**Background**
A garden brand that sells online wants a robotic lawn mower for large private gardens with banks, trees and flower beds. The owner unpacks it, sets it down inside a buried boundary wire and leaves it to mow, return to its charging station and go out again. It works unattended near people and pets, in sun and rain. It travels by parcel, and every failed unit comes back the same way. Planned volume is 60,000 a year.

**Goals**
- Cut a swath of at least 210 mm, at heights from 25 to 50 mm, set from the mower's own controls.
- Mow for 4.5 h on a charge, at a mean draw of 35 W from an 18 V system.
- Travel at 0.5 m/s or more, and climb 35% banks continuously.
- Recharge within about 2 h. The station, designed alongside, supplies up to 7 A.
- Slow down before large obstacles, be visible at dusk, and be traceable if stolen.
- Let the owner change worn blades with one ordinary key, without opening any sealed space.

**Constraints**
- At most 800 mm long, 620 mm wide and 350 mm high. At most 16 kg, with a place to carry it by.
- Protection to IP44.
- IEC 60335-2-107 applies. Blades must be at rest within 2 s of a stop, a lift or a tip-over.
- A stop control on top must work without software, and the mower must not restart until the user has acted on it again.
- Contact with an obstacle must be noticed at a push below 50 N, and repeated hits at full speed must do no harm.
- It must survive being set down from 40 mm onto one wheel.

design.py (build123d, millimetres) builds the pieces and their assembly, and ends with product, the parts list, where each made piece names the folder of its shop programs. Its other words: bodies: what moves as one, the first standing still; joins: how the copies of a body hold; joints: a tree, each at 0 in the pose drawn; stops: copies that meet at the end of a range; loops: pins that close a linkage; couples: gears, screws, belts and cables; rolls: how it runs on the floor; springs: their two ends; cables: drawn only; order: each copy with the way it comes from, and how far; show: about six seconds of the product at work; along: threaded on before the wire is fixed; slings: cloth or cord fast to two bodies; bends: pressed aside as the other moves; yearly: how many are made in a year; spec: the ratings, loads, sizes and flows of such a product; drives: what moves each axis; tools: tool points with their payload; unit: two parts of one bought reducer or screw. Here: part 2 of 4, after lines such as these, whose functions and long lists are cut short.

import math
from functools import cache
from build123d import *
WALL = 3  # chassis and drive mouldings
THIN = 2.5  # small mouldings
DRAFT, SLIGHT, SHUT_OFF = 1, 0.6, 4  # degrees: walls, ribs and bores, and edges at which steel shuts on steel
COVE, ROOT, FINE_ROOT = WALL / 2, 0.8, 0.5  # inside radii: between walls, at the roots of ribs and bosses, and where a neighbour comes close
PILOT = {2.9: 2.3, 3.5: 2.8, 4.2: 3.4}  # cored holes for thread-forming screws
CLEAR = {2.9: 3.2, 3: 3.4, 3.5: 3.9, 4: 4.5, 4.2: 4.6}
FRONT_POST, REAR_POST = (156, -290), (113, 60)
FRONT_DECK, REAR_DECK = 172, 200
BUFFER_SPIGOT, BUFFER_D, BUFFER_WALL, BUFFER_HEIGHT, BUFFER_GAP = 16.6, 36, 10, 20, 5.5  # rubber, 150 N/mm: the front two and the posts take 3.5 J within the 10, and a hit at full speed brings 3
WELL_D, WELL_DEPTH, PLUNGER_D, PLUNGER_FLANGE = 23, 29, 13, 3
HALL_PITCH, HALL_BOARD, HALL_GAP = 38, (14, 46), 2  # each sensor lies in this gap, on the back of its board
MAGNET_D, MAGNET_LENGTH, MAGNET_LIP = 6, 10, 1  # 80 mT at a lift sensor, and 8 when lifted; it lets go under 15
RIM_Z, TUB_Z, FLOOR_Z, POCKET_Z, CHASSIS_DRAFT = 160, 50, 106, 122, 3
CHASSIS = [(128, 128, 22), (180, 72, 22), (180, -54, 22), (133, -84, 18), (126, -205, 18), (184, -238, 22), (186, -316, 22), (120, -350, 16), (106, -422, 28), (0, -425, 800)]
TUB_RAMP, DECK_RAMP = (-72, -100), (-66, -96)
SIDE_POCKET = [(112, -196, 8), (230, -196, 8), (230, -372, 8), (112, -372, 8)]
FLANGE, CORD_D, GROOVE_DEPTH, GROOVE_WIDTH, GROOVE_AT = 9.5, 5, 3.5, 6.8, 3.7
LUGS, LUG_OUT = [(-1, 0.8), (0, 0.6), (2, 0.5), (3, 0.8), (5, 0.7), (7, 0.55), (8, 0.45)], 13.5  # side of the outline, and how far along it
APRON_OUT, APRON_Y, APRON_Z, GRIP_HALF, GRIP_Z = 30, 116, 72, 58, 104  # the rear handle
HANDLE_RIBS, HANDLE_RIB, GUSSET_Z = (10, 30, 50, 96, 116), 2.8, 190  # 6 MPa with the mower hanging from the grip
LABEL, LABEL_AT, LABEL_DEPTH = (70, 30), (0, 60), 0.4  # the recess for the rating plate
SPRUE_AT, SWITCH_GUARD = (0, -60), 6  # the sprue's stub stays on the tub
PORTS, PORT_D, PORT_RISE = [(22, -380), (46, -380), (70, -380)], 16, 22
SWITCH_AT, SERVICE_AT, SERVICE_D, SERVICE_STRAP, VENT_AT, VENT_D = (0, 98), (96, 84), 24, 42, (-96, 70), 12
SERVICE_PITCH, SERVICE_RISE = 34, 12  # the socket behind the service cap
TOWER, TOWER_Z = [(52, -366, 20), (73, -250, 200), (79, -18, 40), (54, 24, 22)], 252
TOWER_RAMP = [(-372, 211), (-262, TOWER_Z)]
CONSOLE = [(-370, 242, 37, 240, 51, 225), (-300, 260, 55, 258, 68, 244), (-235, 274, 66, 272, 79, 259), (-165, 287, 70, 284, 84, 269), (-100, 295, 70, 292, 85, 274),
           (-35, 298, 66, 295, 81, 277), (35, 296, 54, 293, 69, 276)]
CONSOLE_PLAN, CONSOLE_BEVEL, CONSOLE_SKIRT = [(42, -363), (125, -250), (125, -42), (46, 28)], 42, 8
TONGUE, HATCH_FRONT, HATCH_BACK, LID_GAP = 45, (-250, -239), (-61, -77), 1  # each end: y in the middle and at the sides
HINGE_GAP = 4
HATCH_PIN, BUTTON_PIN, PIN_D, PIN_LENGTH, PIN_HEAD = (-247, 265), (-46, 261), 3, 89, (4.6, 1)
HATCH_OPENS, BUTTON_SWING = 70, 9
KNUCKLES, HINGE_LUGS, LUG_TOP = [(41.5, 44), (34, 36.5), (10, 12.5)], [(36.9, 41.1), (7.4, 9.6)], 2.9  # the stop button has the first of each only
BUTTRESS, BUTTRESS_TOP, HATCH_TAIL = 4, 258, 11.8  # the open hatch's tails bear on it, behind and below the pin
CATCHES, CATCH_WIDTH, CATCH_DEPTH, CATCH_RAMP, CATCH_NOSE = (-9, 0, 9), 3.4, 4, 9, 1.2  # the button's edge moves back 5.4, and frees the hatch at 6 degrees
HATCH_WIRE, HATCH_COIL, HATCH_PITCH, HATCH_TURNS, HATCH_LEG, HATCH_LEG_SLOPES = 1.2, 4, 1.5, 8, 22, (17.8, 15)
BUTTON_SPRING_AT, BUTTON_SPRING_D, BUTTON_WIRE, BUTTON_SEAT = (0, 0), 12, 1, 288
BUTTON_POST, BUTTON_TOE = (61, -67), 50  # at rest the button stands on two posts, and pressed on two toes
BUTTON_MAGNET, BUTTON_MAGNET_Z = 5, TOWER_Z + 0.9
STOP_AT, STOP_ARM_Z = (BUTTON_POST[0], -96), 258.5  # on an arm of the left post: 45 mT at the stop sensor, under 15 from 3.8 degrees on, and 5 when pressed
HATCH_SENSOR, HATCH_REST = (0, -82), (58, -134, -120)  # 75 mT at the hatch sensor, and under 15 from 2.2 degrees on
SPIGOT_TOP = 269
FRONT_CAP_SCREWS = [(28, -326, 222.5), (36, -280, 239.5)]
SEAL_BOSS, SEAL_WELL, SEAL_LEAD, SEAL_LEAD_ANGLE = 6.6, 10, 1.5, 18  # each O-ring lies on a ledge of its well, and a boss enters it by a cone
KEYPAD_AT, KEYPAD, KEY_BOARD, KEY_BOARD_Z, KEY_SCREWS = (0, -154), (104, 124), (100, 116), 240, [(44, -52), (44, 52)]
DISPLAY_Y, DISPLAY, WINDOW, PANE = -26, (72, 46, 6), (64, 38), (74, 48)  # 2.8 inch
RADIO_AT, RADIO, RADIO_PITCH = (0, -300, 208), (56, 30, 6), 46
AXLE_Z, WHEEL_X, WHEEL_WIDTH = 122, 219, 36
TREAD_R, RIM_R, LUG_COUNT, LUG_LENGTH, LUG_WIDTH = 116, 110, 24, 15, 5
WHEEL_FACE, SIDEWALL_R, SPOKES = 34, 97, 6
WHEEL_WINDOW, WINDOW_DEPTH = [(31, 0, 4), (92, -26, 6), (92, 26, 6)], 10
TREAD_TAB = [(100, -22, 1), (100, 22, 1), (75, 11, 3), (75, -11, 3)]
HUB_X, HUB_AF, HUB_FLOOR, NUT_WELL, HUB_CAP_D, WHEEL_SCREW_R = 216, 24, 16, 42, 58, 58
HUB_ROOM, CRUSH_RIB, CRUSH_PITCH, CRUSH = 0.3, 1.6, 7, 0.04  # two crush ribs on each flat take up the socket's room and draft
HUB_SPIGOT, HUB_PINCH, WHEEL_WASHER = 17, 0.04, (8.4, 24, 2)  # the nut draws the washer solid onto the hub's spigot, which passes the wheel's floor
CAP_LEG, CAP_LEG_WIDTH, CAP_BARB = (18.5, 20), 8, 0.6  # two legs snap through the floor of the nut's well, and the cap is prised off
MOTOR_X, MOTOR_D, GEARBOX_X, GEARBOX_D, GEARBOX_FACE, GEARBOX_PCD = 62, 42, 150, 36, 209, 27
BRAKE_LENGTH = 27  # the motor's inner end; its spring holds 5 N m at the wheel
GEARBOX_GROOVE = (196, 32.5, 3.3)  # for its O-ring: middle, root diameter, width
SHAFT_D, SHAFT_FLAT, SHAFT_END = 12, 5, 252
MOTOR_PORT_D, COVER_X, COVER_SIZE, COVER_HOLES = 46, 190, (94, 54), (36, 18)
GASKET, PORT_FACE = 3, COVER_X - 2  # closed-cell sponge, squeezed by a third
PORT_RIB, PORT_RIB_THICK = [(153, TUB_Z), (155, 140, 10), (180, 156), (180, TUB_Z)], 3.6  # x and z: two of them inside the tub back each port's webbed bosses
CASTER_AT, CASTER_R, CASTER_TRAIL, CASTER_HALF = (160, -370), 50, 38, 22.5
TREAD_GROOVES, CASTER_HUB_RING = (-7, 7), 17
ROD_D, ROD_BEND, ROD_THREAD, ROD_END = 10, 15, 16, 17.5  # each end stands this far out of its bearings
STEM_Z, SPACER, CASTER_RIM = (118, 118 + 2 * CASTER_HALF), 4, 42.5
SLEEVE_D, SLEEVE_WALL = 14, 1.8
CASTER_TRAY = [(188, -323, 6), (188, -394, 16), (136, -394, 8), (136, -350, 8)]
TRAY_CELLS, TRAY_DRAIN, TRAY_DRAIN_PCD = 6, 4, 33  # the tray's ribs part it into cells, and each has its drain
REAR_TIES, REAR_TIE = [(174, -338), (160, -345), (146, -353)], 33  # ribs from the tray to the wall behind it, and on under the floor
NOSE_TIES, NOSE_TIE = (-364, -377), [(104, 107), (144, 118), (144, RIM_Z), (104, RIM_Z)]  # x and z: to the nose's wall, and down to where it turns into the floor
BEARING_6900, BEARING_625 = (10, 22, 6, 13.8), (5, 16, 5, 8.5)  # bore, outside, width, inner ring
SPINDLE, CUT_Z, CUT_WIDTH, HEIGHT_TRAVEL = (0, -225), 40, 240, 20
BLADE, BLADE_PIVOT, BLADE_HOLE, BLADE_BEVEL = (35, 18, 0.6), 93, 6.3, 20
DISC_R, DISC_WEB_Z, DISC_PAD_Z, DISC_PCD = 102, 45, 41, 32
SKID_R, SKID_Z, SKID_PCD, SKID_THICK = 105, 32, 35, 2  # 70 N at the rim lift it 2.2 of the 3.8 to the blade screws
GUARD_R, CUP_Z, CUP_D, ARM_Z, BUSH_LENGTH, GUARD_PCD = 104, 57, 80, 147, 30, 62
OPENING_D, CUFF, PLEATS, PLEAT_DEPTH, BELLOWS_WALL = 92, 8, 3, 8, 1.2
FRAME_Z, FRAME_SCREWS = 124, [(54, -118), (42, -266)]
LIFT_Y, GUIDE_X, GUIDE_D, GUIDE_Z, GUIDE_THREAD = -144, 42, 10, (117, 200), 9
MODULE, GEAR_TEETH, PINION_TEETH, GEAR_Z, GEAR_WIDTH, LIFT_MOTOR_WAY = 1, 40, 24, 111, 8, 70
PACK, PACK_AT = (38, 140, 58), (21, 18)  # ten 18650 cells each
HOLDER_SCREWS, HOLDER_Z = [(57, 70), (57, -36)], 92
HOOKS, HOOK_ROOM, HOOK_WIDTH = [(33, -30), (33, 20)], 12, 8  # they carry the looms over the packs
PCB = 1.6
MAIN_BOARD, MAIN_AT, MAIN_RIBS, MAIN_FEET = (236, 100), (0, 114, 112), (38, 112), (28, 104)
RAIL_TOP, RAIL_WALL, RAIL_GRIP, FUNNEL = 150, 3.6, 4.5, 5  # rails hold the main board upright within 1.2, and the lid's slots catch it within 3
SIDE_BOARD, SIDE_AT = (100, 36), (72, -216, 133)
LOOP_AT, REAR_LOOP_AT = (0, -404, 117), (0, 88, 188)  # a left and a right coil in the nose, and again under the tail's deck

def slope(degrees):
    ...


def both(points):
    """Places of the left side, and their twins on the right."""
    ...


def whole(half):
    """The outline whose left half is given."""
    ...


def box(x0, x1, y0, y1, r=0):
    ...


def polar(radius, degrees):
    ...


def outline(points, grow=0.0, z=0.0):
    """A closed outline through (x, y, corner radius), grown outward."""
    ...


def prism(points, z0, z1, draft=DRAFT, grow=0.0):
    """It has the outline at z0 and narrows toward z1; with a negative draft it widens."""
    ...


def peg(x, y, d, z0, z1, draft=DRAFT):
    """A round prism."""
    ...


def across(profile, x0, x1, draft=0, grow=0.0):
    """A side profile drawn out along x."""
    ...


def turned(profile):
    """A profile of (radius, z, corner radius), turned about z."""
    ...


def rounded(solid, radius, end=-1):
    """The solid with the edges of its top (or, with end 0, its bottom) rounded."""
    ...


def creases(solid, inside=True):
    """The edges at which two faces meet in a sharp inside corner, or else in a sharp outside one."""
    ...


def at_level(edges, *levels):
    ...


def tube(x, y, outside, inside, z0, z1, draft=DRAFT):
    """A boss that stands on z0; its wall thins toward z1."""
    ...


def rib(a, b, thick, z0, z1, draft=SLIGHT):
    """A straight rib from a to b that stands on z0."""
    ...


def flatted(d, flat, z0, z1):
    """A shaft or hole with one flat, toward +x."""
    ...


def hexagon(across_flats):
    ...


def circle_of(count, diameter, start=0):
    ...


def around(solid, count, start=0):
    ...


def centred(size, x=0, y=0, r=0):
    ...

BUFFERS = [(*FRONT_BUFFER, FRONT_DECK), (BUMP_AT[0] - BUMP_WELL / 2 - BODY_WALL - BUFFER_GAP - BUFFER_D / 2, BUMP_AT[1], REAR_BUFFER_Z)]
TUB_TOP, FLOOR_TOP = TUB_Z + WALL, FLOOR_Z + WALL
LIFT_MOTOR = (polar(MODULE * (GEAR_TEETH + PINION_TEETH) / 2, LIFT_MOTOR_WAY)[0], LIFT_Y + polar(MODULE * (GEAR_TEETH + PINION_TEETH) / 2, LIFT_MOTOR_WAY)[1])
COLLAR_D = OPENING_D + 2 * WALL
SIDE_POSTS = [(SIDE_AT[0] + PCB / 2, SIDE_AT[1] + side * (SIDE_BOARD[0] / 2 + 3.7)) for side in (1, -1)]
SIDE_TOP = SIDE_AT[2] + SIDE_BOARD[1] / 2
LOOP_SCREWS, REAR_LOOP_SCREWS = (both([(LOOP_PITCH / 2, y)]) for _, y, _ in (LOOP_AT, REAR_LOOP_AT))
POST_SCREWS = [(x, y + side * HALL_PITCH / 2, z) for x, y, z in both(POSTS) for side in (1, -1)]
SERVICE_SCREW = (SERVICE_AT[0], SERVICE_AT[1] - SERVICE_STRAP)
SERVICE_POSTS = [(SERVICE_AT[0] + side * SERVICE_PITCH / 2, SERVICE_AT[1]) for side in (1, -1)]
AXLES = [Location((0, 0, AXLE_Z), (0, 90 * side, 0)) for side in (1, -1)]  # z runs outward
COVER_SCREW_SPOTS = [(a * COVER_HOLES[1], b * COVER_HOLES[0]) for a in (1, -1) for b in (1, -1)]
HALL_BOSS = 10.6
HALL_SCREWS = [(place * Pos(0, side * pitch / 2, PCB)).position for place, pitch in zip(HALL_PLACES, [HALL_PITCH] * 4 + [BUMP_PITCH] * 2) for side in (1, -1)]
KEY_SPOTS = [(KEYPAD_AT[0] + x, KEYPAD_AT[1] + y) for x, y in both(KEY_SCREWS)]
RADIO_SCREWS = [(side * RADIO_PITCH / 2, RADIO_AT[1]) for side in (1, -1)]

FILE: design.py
def lug_places():
    """The fourteen screws of the chassis joint; x of each place points outward."""
    corners, places = whole(CHASSIS), []
    for k, share in LUGS:
        a, b = Vector(corners[k][:2]), Vector(corners[k + 1][:2])
        out = Vector(a.Y - b.Y, b.X - a.X).normalized()
        spot, way = a + (b - a) * share + out * LUG_OUT, math.degrees(math.atan2(out.Y, out.X))
        places += [Location((spot.X, spot.Y, RIM_Z), (0, 0, way)), Location((-spot.X, spot.Y, RIM_Z), (0, 0, 180 - way))]
    return places


LUG_EAR = [(6, -4.5, 4), (6, 4.5, 4), (-5.5, 9), (-5.5, -9)]


def soften(solid, radius, rim_z):
    """Rounds the edge between a tray's wall and its floor."""
    floor = [f for f in solid.faces() if abs(f.normal_at().Z) > 0.2 and abs(f.center().Z - rim_z) > 2]
    edges = [e for f in floor for e in f.edges()]
    return solid.fillet(radius, [e for e in edges if sum(e.is_same(other) for other in edges) == 1])


@cache
def lower_form(wall):
    """The lower chassis' outside, or the room that lies wall inside it."""
    (y0, y1), top = TUB_RAMP, RIM_Z + bool(wall)
    underside = [(200, 0), (200, TUB_Z), (y0, TUB_Z, 12), (y1, FLOOR_Z, 12), (-500, FLOOR_Z), (-500, 0)]
    with BuildPart() as form:
        add(soften(prism(whole(CHASSIS), top, TUB_Z - 5, CHASSIS_DRAFT, -wall) - across(underside, -250, 250, 0, wall), 8 - wall, top))
        pocket = rounded(prism(SIDE_POCKET, FLOOR_Z - 10, POCKET_Z + wall, 12, wall), 2 + wall)
        add([pocket, pocket.mirror(Plane.YZ)], mode=Mode.SUBTRACT)
        fillet(creases(form.part, inside=False).filter_by_position(Axis.Z, 0, RIM_Z - 1), COVE + WALL - wall)
    return form.part


def notched_rib(x, z0, z1, notch, funnel=1.5):
    """A rib across the main board, with a slot for its edge."""
    y, way = MAIN_AT[1] - PCB / 2, math.copysign(1, z1 - z0)
    slot = prism(centred((6, PCB + 0.2), x, y), notch, z1 + way, -1) + prism(centred((6, PCB + 0.2), x, y), z1 - way * funnel, z1 + way, -30)
    return rib((x, y - 6), (x, y + 9), 2.6, z0, z1) - slot


def board_rail():
    """On the left: a channel for the main board's end, and a rib behind its plugs; both are tied to the rear wall."""
    end, front, back, wall = MAIN_BOARD[0] / 2 + 0.2, MAIN_AT[1] - PCB - 0.1, MAIN_AT[1] + 0.1, CHASSIS[0][1] + 2
    lip, out = end - RAIL_GRIP, end + RAIL_WALL
    channel = [(lip, front - RAIL_WALL), (out, front - RAIL_WALL), (out, wall), (end, wall), (end, back + RAIL_WALL), (lip, back + RAIL_WALL), (lip, back), (end, back), (end, front), (lip, front)]
    ribs = [prism(channel, TUB_TOP - 1, RAIL_TOP, SLIGHT), rib((MAIN_RIBS[0], back), (MAIN_RIBS[0], wall), RAIL_WALL, TUB_TOP - 1, RAIL_TOP)]
    return [solid & lower_form(WALL / 2) for solid in ribs]


def motor_port():
    """The collar and four webbed bosses for a gearmotor's cover, and the holes in them; z runs outward."""
    root = CHASSIS[1][0] - 4
    solids = [peg(0, 0, MOTOR_PORT_D + 7, root, PORT_FACE), *[peg(u, v, 9, root, COVER_X) for u, v in COVER_SCREW_SPOTS]]
    solids += [rib((u, v), (-u, end), WALL, root, top) for u, v in COVER_SCREW_SPOTS[:2] for end, top in ((v, COVER_X), (-v, PORT_FACE))]
    holes = [peg(0, 0, MOTOR_PORT_D + 0.2, COVER_X, root - 6, SLIGHT), peg(0, 0, MOTOR_PORT_D + 1.4, PORT_FACE, COVER_X - 4, 30),
             *[peg(u, v, PILOT[4.2], COVER_X, COVER_X - 11.5, SLIGHT) for u, v in COVER_SCREW_SPOTS]]
    return solids, holes


def port_ribs():
    """On the left: a rib behind each pair of the cover's bosses, from the tub's floor up."""
    profile = (Plane.XZ * prism(PORT_RIB, -COVER_SIZE[0], COVER_SIZE[0], 0)) & lower_form(WALL / 2)
    return [profile & rib((0, y), (COVER_X, y), PORT_RIB_THICK, TUB_TOP - 1, RIM_Z) for y in (COVER_HOLES[0], -COVER_HOLES[0])]


def caster_tray(wall):
    return prism(CASTER_TRAY, RIM_Z - GROOVE_DEPTH + bool(wall), STEM_Z[0] + 2 + wall, 2, -wall)


def caster_ties():
    """On the left: five ribs that tie the tray to both walls of its corner."""
    top, profile = RIM_Z - GROOVE_DEPTH, Plane.XZ * prism(NOSE_TIE, 0, 400, 0)
    rear = [rib((x, y), (x, y + REAR_TIE), WALL, top, STEM_Z[0] + 2) for x, y in REAR_TIES]
    return rear + [profile & rib((0, y), (NOSE_TIE[1][0], y), WALL, top, FLOOR_Z) for y in NOSE_TIES]


def caster_bracket():
    (x, y), (low, high), (_, seat, width, _) = CASTER_AT, STEM_Z, BEARING_6900
    with BuildPart() as part:
        add([rounded(caster_tray(0), COVE + WALL, 0), *caster_ties()])
        fillet(creases(part.part), ROOT)
        add(rounded(caster_tray(WALL), COVE, 0), mode=Mode.SUBTRACT)
        add([peg(x, y, seat + 5.5, low + 3, high, SLIGHT), peg(x, y, seat + 5.5, low + 3, low)])
        add([rib((x, y), (x + dx, y + dy), 2.2, low + 4, high - 8) & caster_tray(1) for dx, dy in circle_of(TRAY_CELLS, 90, 180 / TRAY_CELLS)])
        fillet(creases(part.part), ROOT)
        add(prism(whole(CHASSIS), FLOOR_Z, RIM_Z, 0, COVE + ROOT), mode=Mode.SUBTRACT)  # from here on, the ties are part of the chassis' wall
        add([peg(x, y, seat - 0.04, low, low + width, 0), peg(x, y, seat - 0.04, high - width, high, 0), peg(x, y, seat - 2.6, high, low, SLIGHT)], mode=Mode.SUBTRACT)
        add([peg(x + dx, y + dy, TRAY_DRAIN, low, low + 8, 0) for dx, dy in circle_of(TRAY_CELLS, TRAY_DRAIN_PCD)], mode=Mode.SUBTRACT)
    return part.part


def make_lower_chassis():
    rim, groove_z = whole(CHASSIS), RIM_Z - GROOVE_DEPTH
    towers = [(x, y, 12, TUB_Z, HOLDER_Z, 4.2, 12) for x, y in both(HOLDER_SCREWS)] + [(x, y, 7.4, FLOOR_Z, SIDE_TOP + 0.2, 2.9, 15) for x, y in SIDE_POSTS]
    bosses = [(x, y, FRAME_Z, 4.2, FRAME_Z - FLOOR_TOP) for x, y in both(FRAME_SCREWS)] + [(x, y, LOOP_AT[2], 2.9, 8.5) for x, y in LOOP_SCREWS]
    bosses = [(x, y, FLOOR_Z, *rest) for x, y, *rest in bosses] + [(x, y, TUB_Z, TUB_Z + SERVICE_RISE, 2.9, 8.5) for x, y in SERVICE_POSTS]
    bay = (2 * PACK_AT[0] + PACK[0] + 0.6, PACK[1] + 0.6)
    port_solids, port_holes = motor_port()
    with BuildPart() as part:
        add(lower_form(0))
        add(prism(rim, RIM_Z, groove_z - WALL, DRAFT, FLANGE))
        fillet(at_level(creases(part.part), groove_z - WALL), COVE)
        add([axle * solid for axle in AXLES for solid in port_solids] + caster_ties() + [solid.mirror(Plane.YZ) for solid in caster_ties()])
        add([peg(*SPINDLE, COLLAR_D + 0.1, FLOOR_Z + 1, FLOOR_Z - CUFF, SLIGHT), prism(centred((31, 25), *SWITCH_AT, 4), TUB_Z + 1, TUB_Z - SWITCH_GUARD), peg(*SPRUE_AT, 5, TUB_Z + 1, TUB_Z - SWITCH_GUARD, 2)])
        fillet(creases(part.part), ROOT)
        add(lower_form(WALL), mode=Mode.SUBTRACT)
        fillet(part.faces().sort_by(Axis.Z)[-1].inner_wires()[0].edges(), ROOT)  # leads the upper chassis' lip in, and clears its root
        # Battery bay, board slots and screw bosses
        add(prism(centred(bay, 0, PACK_AT[1], 1), TUB_TOP - 1, TUB_TOP + 14, DRAFT, 2.2) - prism(centred(bay, 0, PACK_AT[1], 1), TUB_TOP - 1, TUB_TOP + 14, -DRAFT))
        add(rib((0, PACK_AT[1] - bay[1] / 2 - 1), (0, PACK_AT[1] + bay[1] / 2 + 1), 2 * PACK_AT[0] - PACK[0] - 1.4, TUB_TOP - 1, TUB_TOP + 12))
        fillet(at_level(creases(part.part), TUB_TOP), FINE_ROOT)
        add([peg(x, y, d, z0 + 1, z1, SLIGHT) for x, y, d, z0, z1, _, _ in towers])
        add([peg(x, y, 2 * d + 0.6, z0 + 1, z1) for x, y, z0, z1, d, _ in bosses] + [peg(*SERVICE_SCREW, 6.5, TUB_Z + 1, TUB_Z + 11)])
        add([peg(x, y, 8, FLOOR_Z + 1, GEAR_Z - 0.5) for x, y in ((0, LIFT_Y), LIFT_MOTOR)])  # these keep the two gears on their flats
        fillet(at_level(creases(part.part), TUB_TOP, FLOOR_TOP), ROOT)
        add(board_rail() + [solid.mirror(Plane.YZ) for solid in board_rail()])
        fillet([edge for edge in creases(part.part) if abs(abs(edge.center().X) - MAIN_RIBS[0]) < RAIL_WALL and edge.center().Y > MAIN_AT[1]], ROOT)
        add(port_ribs() + [solid.mirror(Plane.YZ) for solid in port_ribs()])
        fillet([edge for edge in creases(part.part) if abs(edge.center().X) > PORT_RIB[0][0] - 1], ROOT)
        add([notched_rib(side * x, TUB_TOP - 1, MAIN_AT[2] - MAIN_BOARD[1] / 2 + 7, MAIN_AT[2] - MAIN_BOARD[1] / 2) for x in MAIN_FEET for side in (1, -1)])
        for side in (1, -1):
            x, y, foot = SIDE_AT[0] + PCB / 2, SIDE_AT[1] + side * (SIDE_BOARD[0] / 2 - 5), SIDE_AT[2] - SIDE_BOARD[1] / 2
            add(rib((x - 5, y), (x + 5, y), 2.2, FLOOR_Z + 1, foot + 9) - prism(centred((PCB + 0.2, 6), x, y), foot, foot + 10, -SLIGHT))
        # Lugs, caster brackets, seal groove, ports and holes
        add([place * solid for place in lug_places() for solid in (prism(LUG_EAR, 0, -WALL), peg(0, 0, 9, -1, -16))])
        add([caster_tray(WALL), caster_tray(WALL).mirror(Plane.YZ)], mode=Mode.SUBTRACT)
        add([caster_bracket(), caster_bracket().mirror(Plane.YZ)])
        add(rounded(prism(rim, groove_z, RIM_Z, -2, GROOVE_AT + GROOVE_WIDTH / 2) - prism(rim, groove_z, RIM_Z, 2, GROOVE_AT - GROOVE_WIDTH / 2), ROOT, 0), mode=Mode.SUBTRACT)
        add([place * peg(0, 0, PILOT[4.2], 0, -14, SLIGHT) for place in lug_places()] + [axle * hole for axle in AXLES for hole in port_holes], mode=Mode.SUBTRACT)
        add([peg(x, y, PILOT[d], z1, z1 - depth, SLIGHT) for x, y, _, _, z1, d, depth in towers] + [peg(x, y, d - 4, z0, z1 - depth - 2.5, SLIGHT) for x, y, d, z0, z1, _, depth in towers], mode=Mode.SUBTRACT)
        add([peg(x, y, PILOT[d], z, z - depth, SLIGHT) for x, y, _, z, d, depth in bosses] + [peg(*SERVICE_SCREW, PILOT[2.9], TUB_Z, TUB_Z + 8.5, SLIGHT)], mode=Mode.SUBTRACT)
        add([peg(*SPINDLE, OPENING_D, FLOOR_Z - CUFF, FLOOR_TOP, -DRAFT), *[peg(x, y, PORT_D, FLOOR_Z, FLOOR_TOP, 0) for x, y in PORTS]], mode=Mode.SUBTRACT)
        add([peg(*SERVICE_AT, SERVICE_D, TUB_Z, TUB_TOP, 0), peg(*VENT_AT, VENT_D, TUB_Z, TUB_TOP, 0), prism(centred((19.2, 12.9), *SWITCH_AT), TUB_Z, TUB_TOP, 0),
             prism(centred((26, 20), *SWITCH_AT, 2), TUB_Z, TUB_Z - SWITCH_GUARD, -DRAFT), prism(centred(LABEL, *LABEL_AT, 4), TUB_Z, TUB_Z + LABEL_DEPTH, 20)], mode=Mode.SUBTRACT)
    return part.part


@cache
def upper_form(wall):
    """The upper chassis' outside with its console tower, or the room that lies wall inside it."""
    (y0, y1), foot = DECK_RAMP, RIM_Z - 5 * bool(wall)
    topside = [(200, 300), (200, REAR_DECK), (y0, REAR_DECK, 12), (y1, FRONT_DECK, 12), (-500, FRONT_DECK), (-500, 300)]
    ramp = [(200, 300), (200, TOWER_Z), (*TOWER_RAMP[1], 20), TOWER_RAMP[0], (TOWER_RAMP[0][0], 300)]
    with BuildPart() as form:
        add(soften(prism(whole(CHASSIS), foot, REAR_DECK + 5, CHASSIS_DRAFT, -2.4 - 0.9 * wall) - across(topside, -250, 250, 0, wall), 7 - wall, foot))
        add(soften(prism(whole(TOWER), FRONT_DECK - 8, TOWER_Z + 5, CHASSIS_DRAFT, -wall) - across(ramp, -250, 250, 0, wall), 5 - wall, FRONT_DECK - 8))
        fillet(creases(form.part), COVE + wall)
        add([peg(x, y, d + 2 * wall, z + rise - wall, 280, -2) for x, y, z in both(FRONT_CAP_SCREWS) for d, rise in ((SEAL_BOSS + 0.4, 0), (SEAL_WELL, SEAL_LEAD))], mode=Mode.SUBTRACT)
    return form.part


def apron(grow, top):
    return prism(whole(CHASSIS[:3]), APRON_Z, top, DRAFT, grow)


def behind_chassis():
    return prism(box(-250, 250, APRON_Y, 250), RIM_Z + WALL, APRON_Z, SHUT_OFF)


def grip_opening():
    return Plane.XZ * prism(whole([(GRIP_HALF + 18, APRON_Z - 1), (GRIP_HALF, GRIP_Z, 10)]), -200, -100, 0)


def handle_ribs():
    """Ribs behind the grip, which clear the lower chassis' flange and taper for the fingers, and gussets from the shelf up to the rear wall."""
    wall, back = CHASSIS[0][1], CHASSIS[0][1] + APRON_OUT - WALL
    toe = back - COVE - WALL
    under = across([(wall + FLANGE + 1, RIM_Z + 1), (wall + FLANGE + 1.3, RIM_Z - 16), (back - 3, GRIP_Z + 2), (back + 0.5, GRIP_Z + 2), (back - 0.5, RIM_Z + 1)], -150, 150)
    over = across([(wall - 4, RIM_Z + 1), (toe, RIM_Z + 1), (toe, RIM_Z + WALL + 1), (wall - 5.5, GUSSET_Z)], -150, 150)
    return [side & rib((x, wall - 10), (x, back + 5), HANDLE_RIB, RIM_Z + 1, end) for x, in both([(x,) for x in HANDLE_RIBS]) for side, end in ((under, GRIP_Z), (over, GUSSET_Z + 1))]


def buffer_spigot(x, y, z, wall):
    """A buffer's spigot, on a plinth at the rear; or the room that lies wall inside it."""
    deck = min(z, REAR_DECK)
    spigot = peg(x, y, BUFFER_SPIGOT - 2 * wall, z - 2 * WALL * bool(wall) - 1, z + BUFFER_HEIGHT - wall, SLIGHT)
    return spigot + peg(x, y, BUFFER_SPIGOT + 7 - 2 * wall, deck - 1 - wall, z - wall, 3) if z > deck else spigot


def plates(profile, spans_x, z0, z1, grow=0.0):
    """Plates of one side profile, left and right, which thin from z0 toward z1."""
    left = [across(profile, x0 - 1, x1 + 1) & prism(box(x0, x1, -300, 60), z0, z1, SLIGHT, grow) for x0, x1 in spans_x]
    return left + [plate.mirror(Plane.YZ) for plate in left]


def hinge_lugs(pin, spans_x):
    y, z = pin
    return plates([(y - LUG_TOP - 0.5, TOWER_Z - 1), (y + 9, TOWER_Z - 1), (y + LUG_TOP - 0.6, z + LUG_TOP, 2.8), (y - LUG_TOP, z + LUG_TOP, 2.8)], spans_x, TOWER_Z - 1, z + 5)


def pin_hole(pin, d, x0, x1):
    return Plane.YZ * peg(*pin, d, x0, x1, 0)


def make_upper_chassis():
    rim, ceiling, wall_y = whole(CHASSIS), TOWER_Z - WALL, HATCH_PIN[0] + BUTTRESS
    with BuildPart() as part:
        add(upper_form(0))
        add([prism(rim, RIM_Z, RIM_Z + WALL, DRAFT, FLANGE), prism(rim, RIM_Z, RIM_Z - 4, 5, -WALL - 0.3)])
        add((rounded(apron(APRON_OUT, RIM_Z + WALL), COVE + WALL) & behind_chassis()) - rounded(apron(APRON_OUT - WALL, RIM_Z), COVE) - grip_opening())
        fillet(at_level(creases(part.part), RIM_Z + WALL), COVE)
        fillet(at_level(creases(part.part), RIM_Z), ROOT)
        add(handle_ribs() + [buffer_spigot(*spot, 0) for spot in both(BUFFERS)])
        fillet([edge for edge in creases(part.part) if edge.center().Y > APRON_Y + FLANGE / 2 or edge.geom_type == GeomType.CIRCLE and edge.radius > BUFFER_SPIGOT / 2 + 1], ROOT)  # the buffers sit flat round their spigots
        add([place * prism(LUG_EAR, 0, WALL) for place in lug_places()])
        add([upper_form(WALL), *[buffer_spigot(*spot, THIN) for spot in both(BUFFERS)]], mode=Mode.SUBTRACT)
        # Wells for the front posts, and blind bosses for the rear ones
        for x, y in both([FRONT_POST]):
            add(peg(x, y, WELL_D + 2 * THIN + 1, FRONT_DECK - 1, FRONT_DECK - WELL_DEPTH - THIN))
            add(rib((x, y - HALL_PITCH / 2), (x, y + HALL_PITCH / 2), 2, FRONT_DECK - 1, FRONT_DECK - WELL_DEPTH))
            add(peg(x, y, WELL_D, FRONT_DECK - WELL_DEPTH, FRONT_DECK, -DRAFT), mode=Mode.SUBTRACT)
        fillet(at_level(creases(part.part), FRONT_DECK - WALL), ROOT)
        add([peg(x, y, 6.4, z - 1, z - HALL_BOSS, SLIGHT) for x, y, z in POST_SCREWS[4:]])
        # Board slots and screw bosses
        add([notched_rib(side * x, REAR_DECK - 2, MAIN_AT[2] + MAIN_BOARD[1] / 2 - FUNNEL - 4, MAIN_AT[2] + MAIN_BOARD[1] / 2 + 0.2, FUNNEL) for x in MAIN_RIBS for side in (1, -1)])
        fillet(at_level(creases(part.part), REAR_DECK - WALL), FINE_ROOT)
        add([peg(p.X, p.Y, 6.4, p.Z + PCB + HALL_GAP + 1, p.Z + PCB + HALL_BOSS) for p in HALL_SCREWS[4:]])
        hung = [(p.X, p.Y, p.Z + PCB, FRONT_DECK - 1 if k < 4 else p.Z + PCB + HALL_GAP + 1) for k, p in enumerate(HALL_SCREWS)]
        hung += [(x, y, KEY_BOARD_Z + PCB, TOWER_Z - 1) for x, y in KEY_SPOTS] + [(x, y, RADIO_AT[2] + PCB, 236) for x, y in RADIO_SCREWS]
        hung += [(x, y, REAR_LOOP_AT[2], REAR_DECK - 1) for x, y in REAR_LOOP_SCREWS]
        add([peg(x, y, 6.4, top, z, SLIGHT) for x, y, z, top in hung])
        add([peg(x, y, PILOT[2.9], z, z + 8.6, SLIGHT) for x, y, z, _ in hung] + [peg(x, y, PILOT[2.9], z, z - 8.6, SLIGHT) for x, y, z in POST_SCREWS], mode=Mode.SUBTRACT)
        # Console: hinge lugs, the hatch's buttress, the spring's spigot, the display's window and the keypad's slot
        add(hinge_lugs(HATCH_PIN, HINGE_LUGS) + hinge_lugs(BUTTON_PIN, HINGE_LUGS[:1]))
        add(plates([(wall_y - 0.1, TOWER_Z - 1), (wall_y + 4, TOWER_Z - 1), (wall_y + 2.6, BUTTRESS_TOP), (wall_y, BUTTRESS_TOP)], [(HINGE_LUGS[1][0] + 1, TONGUE)], TOWER_Z - 1, BUTTRESS_TOP + 1))
        add(peg(*BUTTON_SPRING_AT, BUTTON_SPRING_D - 2 * BUTTON_WIRE - 0.8, TOWER_Z, SPIGOT_TOP, 2))
        add([peg(*BUTTON_SPRING_AT, 5, ceiling, SPIGOT_TOP - THIN, 2), *[pin_hole(pin, PIN_D + 0.2, -TONGUE, TONGUE) for pin in (HATCH_PIN, BUTTON_PIN)]], mode=Mode.SUBTRACT)
        add([prism(centred(WINDOW, 0, KEYPAD_AT[1] + DISPLAY_Y, 2), ceiling, TOWER_Z, 0), prism(centred((22, 4), 0, KEYPAD_AT[1] + 44, 1), ceiling, TOWER_Z, 0)], mode=Mode.SUBTRACT)
        add([peg(x, y, CLEAR[3.5], z, z - WALL, 0) for x, y, z in both(FRONT_CAP_SCREWS)] + [place * peg(0, 0, CLEAR[4.2], 0, WALL, 0) for place in lug_places()], mode=Mode.SUBTRACT)
    return part.part


def make_cord_seal():
    path = outline(whole(CHASSIS), GROOVE_AT, RIM_Z - GROOVE_DEPTH + CORD_D / 2)
    with BuildPart() as part:
        with BuildSketch(Plane(path @ 0, z_dir=path % 0)):
            Circle(CORD_D / 2)
        sweep(path=path)
    return part.part


def make_service_cap():
    """A plug on a strap; its origin is on the tub's underside."""
    r = SERVICE_D / 2 + 0.15
    with BuildPart() as part:
        add(turned([(0, 0), (0, -2.5), (r + 5, -2.5, 1), (r + 5, 0), (r, 0), (r, WALL), (r + 0.7, WALL), (r - 0.8, WALL + 3), (r - 2.5, WALL + 3), (r - 2.5, 0)]))
        add([prism(box(-6, 6, -SERVICE_STRAP - 6, -r, 5), 0, -2), prism(centred((2.5, 22), r=1), -2, -6, 3)])
        add(peg(0, -SERVICE_STRAP, CLEAR[2.9], 0, -2, 0), mode=Mode.SUBTRACT)
    return part.part


def hook_inside(x):
    """From the lip of a loom's hook to its foot."""
    foot, tip = TUB_TOP + PACK[2] + THIN, x - HOOK_ROOM
    roof = foot + HOOK_ROOM
    return [(tip - 2, roof - 5), (tip - 5 * slope(SHUT_OFF), roof - 5), (tip, roof, 1), (x - HOOK_ROOM * slope(SHUT_OFF), roof, 1), (x, foot)]


def make_battery_holder():
    bay, top = centred((2 * PACK_AT[0] + PACK[0] + 1.6, PACK[1] + 1.6), 0, PACK_AT[1], 1.5), TUB_TOP + PACK[2]
    with BuildPart() as part:
        add(rounded(prism(bay, HOLDER_Z, top + THIN, DRAFT, THIN), 3))
        for x, y in both(HOLDER_SCREWS):
            inner = math.copysign(PACK_AT[0] + PACK[0] / 2 + 1.5, x)
            add(prism(box(inner, x + math.copysign(7, x), y - 8, y + 8, 1), HOLDER_Z, HOLDER_Z + THIN))
            add([rib((inner, y + dy), (x + math.copysign(4, x), y + dy), 1.8, HOLDER_Z + 1, HOLDER_Z + 12) for dy in (-6.5, 6.5)])
            add(peg(x, y, CLEAR[4.2], HOLDER_Z, HOLDER_Z + THIN, 0), mode=Mode.SUBTRACT)
        add(prism(bay, HOLDER_Z, top), mode=Mode.SUBTRACT)
        windows = [centred((24, length), side * PACK_AT[0], PACK_AT[1] + y, 4) for side in (1, -1) for y, length in ((-48, 30), (2, 36), (48, 30))]
        add([prism(window, top, top + THIN, 0) for window in windows] + [peg(0, 0, 12, top, top + THIN, 0)], mode=Mode.SUBTRACT)
        for x, y in HOOKS:
            roof = top + THIN + HOOK_ROOM + 2
            hook = Plane.XZ * prism([*hook_inside(x), (x, top + 1), (x + THIN, top + 1), (x + 2.2, roof, 2), (x - HOOK_ROOM - 1.8, roof, 2)], -y - HOOK_WIDTH, -y + HOOK_WIDTH, 0)
            hook &= prism(centred((60, HOOK_WIDTH), x, y), top + 1, roof + 1, SLIGHT)
            add([hook, hook.mirror(Plane.YZ)])
    return part.part


# ================================================================ Console
@cache
def console(wall):
    """The smooth form that front cap, hatch and stop button share, or the room that lies wall under it."""
    sections = []
    for y, top, shoulder, shoulder_z, edge, edge_z in CONSOLE:
        crown = (shoulder ** 2 / (top - shoulder_z)) * 0.45
        half = [(edge + 0.05 * (edge_z - 200), 200), (edge, edge_z, 6), (shoulder, shoulder_z, 6), (0, 2 * top - shoulder_z - 0.4 * (top - shoulder_z), crown)]
        sections.append(Plane.XZ * outline(whole(half), -wall, -y))
    (y0, *_, z0), (y1, *_, z1) = CONSOLE[0], CONSOLE[-1]
    tilt = math.atan2(z1 - z0, y1 - y0)
    ends = [(x, (y - y0) / math.cos(tilt)) for x, y in whole(CONSOLE_PLAN)]
    bevel = Location((0, y0, z0), (math.degrees(tilt), 0, 0)) * prism(ends, -50, 50, CONSOLE_BEVEL, 52 * slope(CONSOLE_BEVEL) - wall / math.cos(math.radians(CONSOLE_BEVEL)))
    return Solid.make_loft(sections) & bevel & prism(whole(CONSOLE_PLAN), 205 - wall, 310, 2, 2 - wall)


def under_console():
    line = [(y, edge_z - CONSOLE_SKIRT) for y, *_, edge_z in CONSOLE]
    return across([(-400, line[0][1]), *line, (60, line[-1][1]), (60, 150), (-400, 150)], -150, 150)


def lid(plan):
    return ((console(0) & plan) - console(THIN)) - under_console()


def front_cap_plan():
    middle, side = (y - HINGE_GAP for y in HATCH_FRONT)
    return prism(whole([(140, -400), (140, side), (TONGUE + LID_GAP, side), (TONGUE + LID_GAP, middle)]), 205, 310, SLIGHT, 0.4)


def hatch_plan():
    return prism(whole([(TONGUE, HATCH_FRONT[0]), (TONGUE, HATCH_FRONT[1]), (140, HATCH_FRONT[1]), (140, HATCH_BACK[1]), (TONGUE + 8, HATCH_BACK[1]), (TONGUE, HATCH_BACK[0])]), 236, 310, SLIGHT, 0.2)


def button_plan():
    return prism(whole([(TONGUE, HATCH_BACK[0]), (TONGUE + 8, HATCH_BACK[1]), (140, HATCH_BACK[1]), (140, 60)]), 236, 310, SLIGHT, 0.2 - LID_GAP)


def make_front_cap():
    r, height = SEAL_BOSS / 2, 50
    boss = turned([(0, 0), (r - SEAL_LEAD * slope(SEAL_LEAD_ANGLE), 0, 0.2), (r, SEAL_LEAD, 1), (r + (height - SEAL_LEAD) * slope(SLIGHT), height), (0, height)])
    with BuildPart() as part:
        add(lid(front_cap_plan()))
        add([Pos(spot) * boss & console(1) for spot in both(FRONT_CAP_SCREWS)])
        fillet([edge for edge in creases(part.part) if edge.is_closed or abs(edge.center().X) < 1], FINE_ROOT)
        add([peg(x, y, PILOT[3.5], z, 280, SLIGHT) & console(THIN + 0.5) for x, y, z in both(FRONT_CAP_SCREWS)], mode=Mode.SUBTRACT)
    return part.part


def knuckles(profile, spans_x, pin):
    """Plates under a lid, which carry its pin."""
    return [plate & console(1) for plate in plates(profile, spans_x, 300, TOWER_Z - 1, (300 - pin[1]) * slope(SLIGHT))]


CATCH_Z = 294.3  # the catch's top, under the stop button's front edge
CATCH_TIP = HATCH_BACK[0] + LID_GAP + CATCH_DEPTH


def hatch_tail_top():
    """The upper edge of a knuckle's tail, which passes under the front cap."""
    y, z = HATCH_PIN
    return [(y - 2.8, z + 17.5), (y - 3, z + 3), (y - 6.5, z + 0.2), (y - HATCH_TAIL - 0.5, z)]


def make_hatch():
    (y, z), back = HATCH_PIN, HATCH_BACK[0]
    heel = [Vector(y, z) + Vector(BUTTRESS - 0.05, -down).rotate(Axis.Z, -HATCH_OPENS) for down in (HATCH_TAIL, PIN_D)]  # lies on the buttress when the hatch is open
    plate = [*hatch_tail_top(), *[(p.X, p.Y) for p in heel], (y + 4.5, z - 4.2), (y + 70, z + 17.5)]
    nose = CATCH_Z - CATCH_NOSE
    catch = across([(back - 6, CATCH_Z + 1.5), (back - 3, nose - CATCH_RAMP), (back, nose - CATCH_RAMP), (CATCH_TIP, nose), (CATCH_TIP, CATCH_Z), (back - 0.3, CATCH_Z), (back - 0.35, CATCH_Z + 1.5)], -60, 60)
    with BuildPart() as part:
        add(lid(hatch_plan()))
        add(knuckles(plate, KNUCKLES, HATCH_PIN))
        add([rib((x, front), (x, rear), 2.2, 300, TOWER_Z + 0.05) & console(1) for x, front, rear in both([HATCH_REST])])
        add(peg(*HATCH_SENSOR, MAGNET_D + 3.4, TOWER_Z + 0.5, 305, -SLIGHT) & console(1))
        fillet([edge for edge in creases(part.part) if edge.center().Y > HATCH_REST[1] - 1 or edge.length > 10 and abs(edge.center().X) > KNUCKLES[-1][0] + 1], FINE_ROOT)
        add([peg(*HATCH_SENSOR, MAGNET_D + 0.1, TOWER_Z, BUTTON_MAGNET_Z + MAGNET_LENGTH, 0), peg(*HATCH_SENSOR, MAGNET_D - 0.4, TOWER_Z, 305, SLIGHT) & console(THIN + 0.3)], mode=Mode.SUBTRACT)
        add([catch & prism(centred((CATCH_WIDTH, 20), x, back), 298, 280, SLIGHT) for x in CATCHES])
        add(pin_hole(HATCH_PIN, PIN_D - 0.05, -TONGUE, TONGUE), mode=Mode.SUBTRACT)
    return part.part


def make_hinge_pin():
    """The knurl under its head bites into a lid's outer knuckle."""
    with BuildPart() as part:
        add(turned([(0, -PIN_LENGTH), (PIN_D / 2, -PIN_LENGTH, 0.5), (PIN_D / 2, 0), (PIN_HEAD[0] / 2, 0), (PIN_HEAD[0] / 2, PIN_HEAD[1], 0.4), (0, PIN_HEAD[1])]))
    return part.part


def hatch_spring_path():
    """A leg under the hatch, the coils and a leg on the tower; z runs along the pin, and x to the rear."""
    down, up = HATCH_LEG_SLOPES
    height = HATCH_PITCH * (HATCH_TURNS + (180 - down - up) / 360)
    coils = Location((0, 0, -height / 2), (0, 0, 90 + up)) * Edge.make_helix(HATCH_PITCH, height, HATCH_COIL)
    return [Edge.make_line(coils @ 0 + Vector(polar(HATCH_LEG, up)), coils @ 0), coils, Edge.make_line(coils @ 1, coils @ 1 + Vector(polar(HATCH_LEG, -down)))]

def make_hatch_spring():
    path = Wire(hatch_spring_path())
    with BuildPart() as part:
        with BuildSketch(Plane(path @ 0, z_dir=path % 0)):
            Circle(HATCH_WIRE / 2)
        sweep(path=path)
    return part.part


def behind_arm():
    """Where the stop button's web stands. Its front leans forward from the lid's edge down to the magnet's arm."""
    return button_plan() + prism(box(TONGUE, 2 * TONGUE, HATCH_BACK[1] + LID_GAP + 0.9, HATCH_BACK[0]), 300, STOP_ARM_Z, -SHUT_OFF)


def make_stop_button():
    y, z = BUTTON_PIN
    toe = z + (TOWER_Z + 0.05 - z) / math.cos(math.radians(BUTTON_SWING)) + BUTTON_TOE * slope(BUTTON_SWING)
    cup, magnet_top = BUTTON_MAGNET + 3.4, BUTTON_MAGNET_Z + BUTTON_MAGNET
    web = rib(STOP_AT, BUTTON_POST, 3, 300, STOP_ARM_Z) & behind_arm() & console(1)
    arm = rib(STOP_AT, BUTTON_POST, 2, STOP_ARM_Z, 300) & across([(BUTTON_POST[1], STOP_ARM_Z), (BUTTON_POST[1], STOP_ARM_Z + 22), (STOP_AT[1], STOP_ARM_Z + 2), (STOP_AT[1], STOP_ARM_Z)], 0, 100)
    with BuildPart() as part:
        add(lid(button_plan()))
        add(knuckles([(y - 10, 300), (y - 4.5, z - 4.5, 4), (y + 8, z - 4.5), (y + BUTTON_TOE - 5, toe), (y + BUTTON_TOE, toe), (y + BUTTON_TOE + 1, 300)], KNUCKLES[:1], BUTTON_PIN))
        add(peg(*BUTTON_SPRING_AT, BUTTON_SPRING_D + 1, BUTTON_SEAT, 305, -DRAFT) & console(1))
        add([peg(u, v, cup, TOWER_Z + 0.05, 305, -SLIGHT) & console(1) for u, v in both([BUTTON_POST])])
        fillet(creases(part.part), FINE_ROOT)
        add(peg(*BUTTON_SPRING_AT, BUTTON_SPRING_D - 2 * BUTTON_WIRE - 0.8, BUTTON_SEAT, BUTTON_SEAT - 6, 2))
        add([web, arm - behind_arm(), peg(*STOP_AT, cup, STOP_ARM_Z, TOWER_Z + 0.4), peg(*STOP_AT, cup, STOP_ARM_Z, magnet_top + THIN)])
        add([peg(u, v, BUTTON_MAGNET - 0.4, TOWER_Z, 305, SLIGHT) & console(THIN + 0.3) for u, v in both([BUTTON_POST])] + [peg(*STOP_AT, BUTTON_MAGNET + 0.1, TOWER_Z, magnet_top, 0)], mode=Mode.SUBTRACT)
        add([peg(*BUTTON_SPRING_AT, 7, BUTTON_SEAT - 6, BUTTON_SEAT + 6), pin_hole(BUTTON_PIN, PIN_D - 0.05, -TONGUE, TONGUE)], mode=Mode.SUBTRACT)
    return part.part


# ================================================================ Drive wheels; z runs outward along the axle
def make_gearmotor():
    """Its lead leaves through the end cap, so that it passes the port ahead of the motor."""
    middle, root, width = GEARBOX_GROOVE
    with BuildPart() as part:
        add(turned([(0, MOTOR_X), (MOTOR_D / 2, MOTOR_X, 2), (MOTOR_D / 2, MOTOR_X + BRAKE_LENGTH - 2), (MOTOR_D / 2 - 0.6, MOTOR_X + BRAKE_LENGTH - 2),
                    (MOTOR_D / 2 - 0.6, MOTOR_X + BRAKE_LENGTH), (MOTOR_D / 2, MOTOR_X + BRAKE_LENGTH), (MOTOR_D / 2, GEARBOX_X - 14), (MOTOR_D / 2 - 0.6, GEARBOX_X - 14), (MOTOR_D / 2 - 0.6, GEARBOX_X - 12), (MOTOR_D / 2, GEARBOX_X - 12),
                    (MOTOR_D / 2, GEARBOX_X, 1), (GEARBOX_D / 2, GEARBOX_X), (GEARBOX_D / 2, GEARBOX_FACE, 0.6), (9.5, GEARBOX_FACE), (9.5, GEARBOX_FACE + 3), (7.6, GEARBOX_FACE + 3),
                    (7.6, GEARBOX_FACE - 24), (0, GEARBOX_FACE - 24)]))
        add([peg(u, v, 4, GEARBOX_FACE, GEARBOX_FACE - 9, 0) for u, v in circle_of(4, GEARBOX_PCD, 45)], mode=Mode.SUBTRACT)
        add(tube(0, 0, MOTOR_D, root, middle - width / 2, middle + width / 2, 0), mode=Mode.SUBTRACT)
    return part.part


WASHER_SEAT = HUB_FLOOR + WALL - HUB_PINCH


def make_gearmotor_shaft():
    with BuildPart() as part:
        add([peg(0, 0, 15, GEARBOX_FACE - 23.9, HUB_X, 0), flatted(SHAFT_D, SHAFT_FLAT, HUB_X, WHEEL_X + HUB_FLOOR + WALL - 0.5), peg(0, 0, 8, HUB_X, SHAFT_END, 0)])
    return part.part


def motor_cover_plan():
    return centred(COVER_SIZE[::-1], r=9)


def make_motor_cover():
    face = GEARBOX_FACE
    with BuildPart() as part:
        add(rounded(prism(motor_cover_plan(), COVER_X - 7, COVER_X + WALL, DRAFT, 2), 2))
        add(rounded(peg(0, 0, GEARBOX_D + 7, COVER_X, face + WALL), 2))
        fillet(creases(part.part), COVE)
        add([rib((side * (GEARBOX_D / 2 + 2), v), (side * (COVER_SIZE[1] / 2 - 1), v), 2, COVER_X + 1, face - 4) for side in (1, -1) for v in (-5, 5)])
        fillet(creases(part.part), FINE_ROOT)
        add(rounded(prism(motor_cover_plan(), COVER_X - 7, COVER_X), FINE_ROOT), mode=Mode.SUBTRACT)
        add(peg(0, 0, MOTOR_PORT_D - 0.3, COVER_X, COVER_X - 6, 2))
        fillet(creases(part.part), FINE_ROOT)
        add([rounded(peg(0, 0, GEARBOX_D + 0.2, face, COVER_X, -SLIGHT), FINE_ROOT), peg(0, 0, GEARBOX_D + 0.2 + 2 * (face - COVER_X) * slope(SLIGHT), COVER_X, COVER_X - 6, -15), peg(0, 0, 19.2, face, face + WALL, 0)], mode=Mode.SUBTRACT)  # the cone leads the O-ring in
        add([peg(u, v, CLEAR[4], face, face + WALL, 0) for u, v in circle_of(4, GEARBOX_PCD, 45)], mode=Mode.SUBTRACT)
        add([peg(u, v, CLEAR[4.2], COVER_X, COVER_X + WALL, 0) for u, v in COVER_SCREW_SPOTS], mode=Mode.SUBTRACT)
    return part.part


def make_motor_gasket():
    with BuildPart() as part:
        with BuildSketch():
            Circle(MOTOR_PORT_D / 2 + 3.5)
            Circle(MOTOR_PORT_D / 2, mode=Mode.SUBTRACT)
        extrude(amount=GASKET)
    return part.part


def make_wheel_hub():
    with BuildPart() as part:
        add([prism([(*p, 1.5) for p in hexagon(HUB_AF)], 0, WHEEL_X + HUB_FLOOR - HUB_X, 0), peg(0, 0, HUB_SPIGOT, 0, WHEEL_X + WASHER_SEAT - HUB_X, 0)])
        add(flatted(SHAFT_D + 0.06, SHAFT_FLAT + 0.03, 0, 30), mode=Mode.SUBTRACT)
    return part.part


def wheel_form(wall):
    """The wheel's outside, or the room that lies wall inside it."""
    with BuildPart() as form:
        add(peg(0, 0, 2 * (RIM_R - wall), 1 - wall, WHEEL_FACE - wall, SLIGHT))
        add(around(prism(WHEEL_WINDOW, WHEEL_FACE + 0.5, WHEEL_FACE - WINDOW_DEPTH - (not wall), 24, 1.1 * wall), SPOKES), mode=Mode.SUBTRACT)
        add(peg(0, 0, NUT_WELL + 2 * wall, WHEEL_FACE, HUB_FLOOR + WALL - wall, SLIGHT), mode=Mode.SUBTRACT)
    return form.part


WHEEL_SCREWS = circle_of(3, 2 * WHEEL_SCREW_R, 30)


def make_wheel():
    socket, r = [(*p, 1) for p in hexagon(HUB_AF + HUB_ROOM)], CRUSH_RIB / 2
    crush_rib = turned([(0, 0.5), (r - 0.5, 0.5), (r, 2.5), (r, HUB_FLOOR), (0, HUB_FLOOR)])
    with BuildPart() as part:
        add(wheel_form(0))
        add(wheel_form(WALL), mode=Mode.SUBTRACT)
        add(prism(socket, HUB_FLOOR + 1, 0, SLIGHT, 3.3))
        add(around(rib((HUB_AF / 2 + 2, 0), (RIM_R - 2, 0), 2, WHEEL_FACE - 2, 1 + THIN), SPOKES, 30))
        add([peg(x, y, 7.4, WHEEL_FACE - 2, 1 + THIN, SLIGHT) for x, y in WHEEL_SCREWS])
        add([prism(socket, HUB_FLOOR, -1, -SLIGHT), peg(0, 0, HUB_SPIGOT + 0.1, HUB_FLOOR, HUB_FLOOR + WALL, 0), peg(0, 0, NUT_WELL, WHEEL_FACE, HUB_FLOOR + WALL, SLIGHT)], mode=Mode.SUBTRACT)
        add([solid for side in (1, -1) for solid in around(Pos(HUB_AF / 2 - CRUSH + r, side * CRUSH_PITCH / 2) * crush_rib, 6, 30)])
        add([peg(x, y, PILOT[3.5] + 0.1, 1, WHEEL_FACE - WALL, SLIGHT) for x, y in WHEEL_SCREWS], mode=Mode.SUBTRACT)
        add(around(prism(box(CAP_LEG[0] - CAP_BARB - 0.3, CAP_LEG[1] + 0.2, -CAP_LEG_WIDTH / 2 - 0.3, CAP_LEG_WIDTH / 2 + 0.3), HUB_FLOOR, HUB_FLOOR + WALL, 0), 2), mode=Mode.SUBTRACT)
    return part.part


def make_tyre():
    """Moulded over the wheel's rim; two staggered rows of lugs."""
    half = WHEEL_WIDTH / 2
    lug = lambda z0, z1: Plane.YZ * prism(box(-LUG_WIDTH / 2, LUG_WIDTH / 2, z0, z1), TREAD_R - 1, AXLE_Z, 8)
    with BuildPart() as part:
        add(turned([(RIM_R, 1), (TREAD_R - 0.5, 1, 1), (TREAD_R, half), (TREAD_R - 0.5, WHEEL_WIDTH, 2), (SIDEWALL_R + 1, WHEEL_WIDTH), (SIDEWALL_R, WHEEL_FACE), (RIM_R - (WHEEL_FACE - 1) * slope(SLIGHT), WHEEL_FACE)]))
        add(around(prism(TREAD_TAB, WHEEL_FACE, WHEEL_WIDTH, 20), 3, 30))
        add(around(lug(half + 0.5, half + 0.5 + LUG_LENGTH), LUG_COUNT) + around(lug(half - 0.5 - LUG_LENGTH, half - 0.5), LUG_COUNT, 180 / LUG_COUNT))
    return part.part


def make_wheel_back():
    """Closes the wheel's inner side, and shows through its windows."""
    with BuildPart() as part:
        with BuildSketch(Plane.XY.offset(1)):
            Circle(RIM_R - WALL - 0.5)
            RegularPolygon((HUB_AF + 7.5) / 2, 6, major_radius=False, mode=Mode.SUBTRACT)
            with Locations(WHEEL_SCREWS):
                Circle(CLEAR[3.5] / 2, mode=Mode.SUBTRACT)
        extrude(amount=THIN)
        add(around(rib((RIM_R - 14, -14), (RIM_R - 14, 14), 1.6, THIN, 9), SPOKES))
    return part.part


def make_hub_cap():
    plan = [(*polar(radius, 120 * k + 90 + turn), 3) for k in range(3) for radius, turn in ((HUB_CAP_D / 2 + 8, -9), (HUB_CAP_D / 2 + 8, 9), (HUB_CAP_D / 2, 26), (HUB_CAP_D / 2, 60), (HUB_CAP_D / 2, 94))]
    (inner, outer), skirt, barb = CAP_LEG, WHEEL_FACE - 6, CAP_LEG[1] + 0.2 + CAP_BARB
    leg = Plane.XZ * prism([(inner - 0.25, WHEEL_FACE + 4), (inner, HUB_FLOOR - 4), (outer - 0.5, HUB_FLOOR - 4), (barb, HUB_FLOOR - 1.2), (barb, HUB_FLOOR - 0.2), (outer, HUB_FLOOR - 0.2), (outer, WHEEL_FACE + 4)], -9, 9, 0)
    with BuildPart() as part:
        add([prism(plan, WHEEL_FACE, WHEEL_FACE + THIN, 25), rounded(peg(0, 0, NUT_WELL + 6, WHEEL_FACE + 1, WHEEL_FACE + 6, 30), 1.5), peg(0, 0, NUT_WELL - 0.3, WHEEL_FACE, skirt, SLIGHT)])
        add(peg(0, 0, NUT_WELL - 4, skirt, WHEEL_FACE + 6 - THIN), mode=Mode.SUBTRACT)
        add(around(leg & prism(centred((60, CAP_LEG_WIDTH)), WHEEL_FACE + 4, 0, SLIGHT, 0.2), 2))
    return part.part


# ================================================================ Casters
def rod_corners():
    beyond = SPACER + ROD_BEND
    elbow, offset = STEM_Z[0] - beyond, CASTER_HALF + beyond
    return [Vector(0, 0, STEM_Z[1] + ROD_END), Vector(0, 0, elbow), Vector(offset, 0, elbow), Vector(offset, CASTER_TRAIL, CASTER_R), Vector(-CASTER_HALF - ROD_END, CASTER_TRAIL, CASTER_R)]


def make_caster_rod():
    """Stem and axle in one, with an M10 thread at each end."""
    with BuildPart() as part:
        with BuildLine():
            FilletPolyline(rod_corners(), radius=ROD_BEND)
        with BuildSketch(Plane(rod_corners()[0])):
            Circle(ROD_D / 2)
        sweep()
    return part.part


CASTER_PEG = 27


def make_caster_half():
    """Two are welded face to face; a peg of each enters the other."""
    _, seat, width, _ = BEARING_6900
    side = CASTER_HALF - THIN
    with BuildPart() as part:
        add(turned([(seat / 2 - 1.5, 0), (seat / 2 + 2, 0), (seat / 2 + 2.4, side, 1), (CASTER_RIM - THIN - 0.3, side, 1), (CASTER_RIM - THIN, 0), (CASTER_RIM - 0.2, 0), (CASTER_RIM, side), (CASTER_RIM + 3, side),
                    (CASTER_RIM + 3, CASTER_HALF, 1.5), (seat / 2 + 0.015, CASTER_HALF), (seat / 2 + 0.015 - width * slope(SLIGHT), CASTER_HALF - width), (seat / 2 - 1.3, CASTER_HALF - width)]))
        add([peg(way * CASTER_PEG, 0, 5.6 - way, side + 1, 0, SLIGHT) for way in (1, -1)] + [peg(CASTER_PEG, 0, 2.95, 0, -3, SLIGHT)])
        add([peg(-CASTER_PEG, 0, 3.1, 0, 15, SLIGHT), tube(0, 0, 2 * CASTER_HUB_RING + 1.2, 2 * CASTER_HUB_RING - 1.2, CASTER_HALF, CASTER_HALF - 0.5, 20)], mode=Mode.SUBTRACT)
    return part.part


def make_caster_tyre():
    """Stretched over the rims, between their flanges."""
    side, bore = CASTER_HALF - THIN, CASTER_RIM - 0.3
    with BuildPart() as part:
        with BuildSketch(Plane.XZ):
            with BuildLine():
                Polyline((CASTER_RIM + 3, -side), (bore, -side), (bore - 0.2, 0), (bore, side), (CASTER_RIM + 3, side))
                ThreePointArc((CASTER_RIM + 3, side), (CASTER_R, 0), (CASTER_RIM + 3, -side))
            make_face()
            with Locations([(CASTER_R - (CASTER_R - CASTER_RIM - 3) * (z / side) ** 2, z) for z in TREAD_GROOVES]):
                Circle(0.6, mode=Mode.SUBTRACT)
        revolve(axis=Axis.Z)
    return part.part


def make_bearing_sleeve():
    """Stands between the inner rings of a pair of bearings."""
    with BuildPart() as part:
        add(tube(0, 0, SLEEVE_D, SLEEVE_D - 2 * SLEEVE_WALL, 0, 2 * (CASTER_HALF - BEARING_6900[2]), 0))
    return part.part


def make_caster_collar():
    """Welded to the rod next to a bend; the nut draws the inner rings against it."""
    with BuildPart() as part:
        add(tube(0, 0, BEARING_6900[3], ROD_D + 0.2, 0, SPACER, 0))
    return part.part


def make_spacer():
    """Bears on a 6900 bearing's inner ring only."""
    with BuildPart() as part:
        add(tube(0, 0, BEARING_6900[3], BEARING_6900[0] + 0.2, 0, SPACER, 0))
    return part.part


# ================================================================ Cutting unit; the spindle is the z axis of the carrier, cutting motor, disc, guard, bellows and skid plate
LIFT_V = LIFT_Y - SPINDLE[1]
FRAME_TOP = FRAME_Z + WALL
GUARD_SCREWS = circle_of(4, GUARD_PCD)
DISC_SCREWS, SKID_SCREWS, BLADE_SPOTS = circle_of(3, DISC_PCD, 30), circle_of(3, SKID_PCD, 90), circle_of(3, 2 * BLADE_PIVOT, 90)
SKID_BEARING_Z = SKID_Z + SKID_THICK
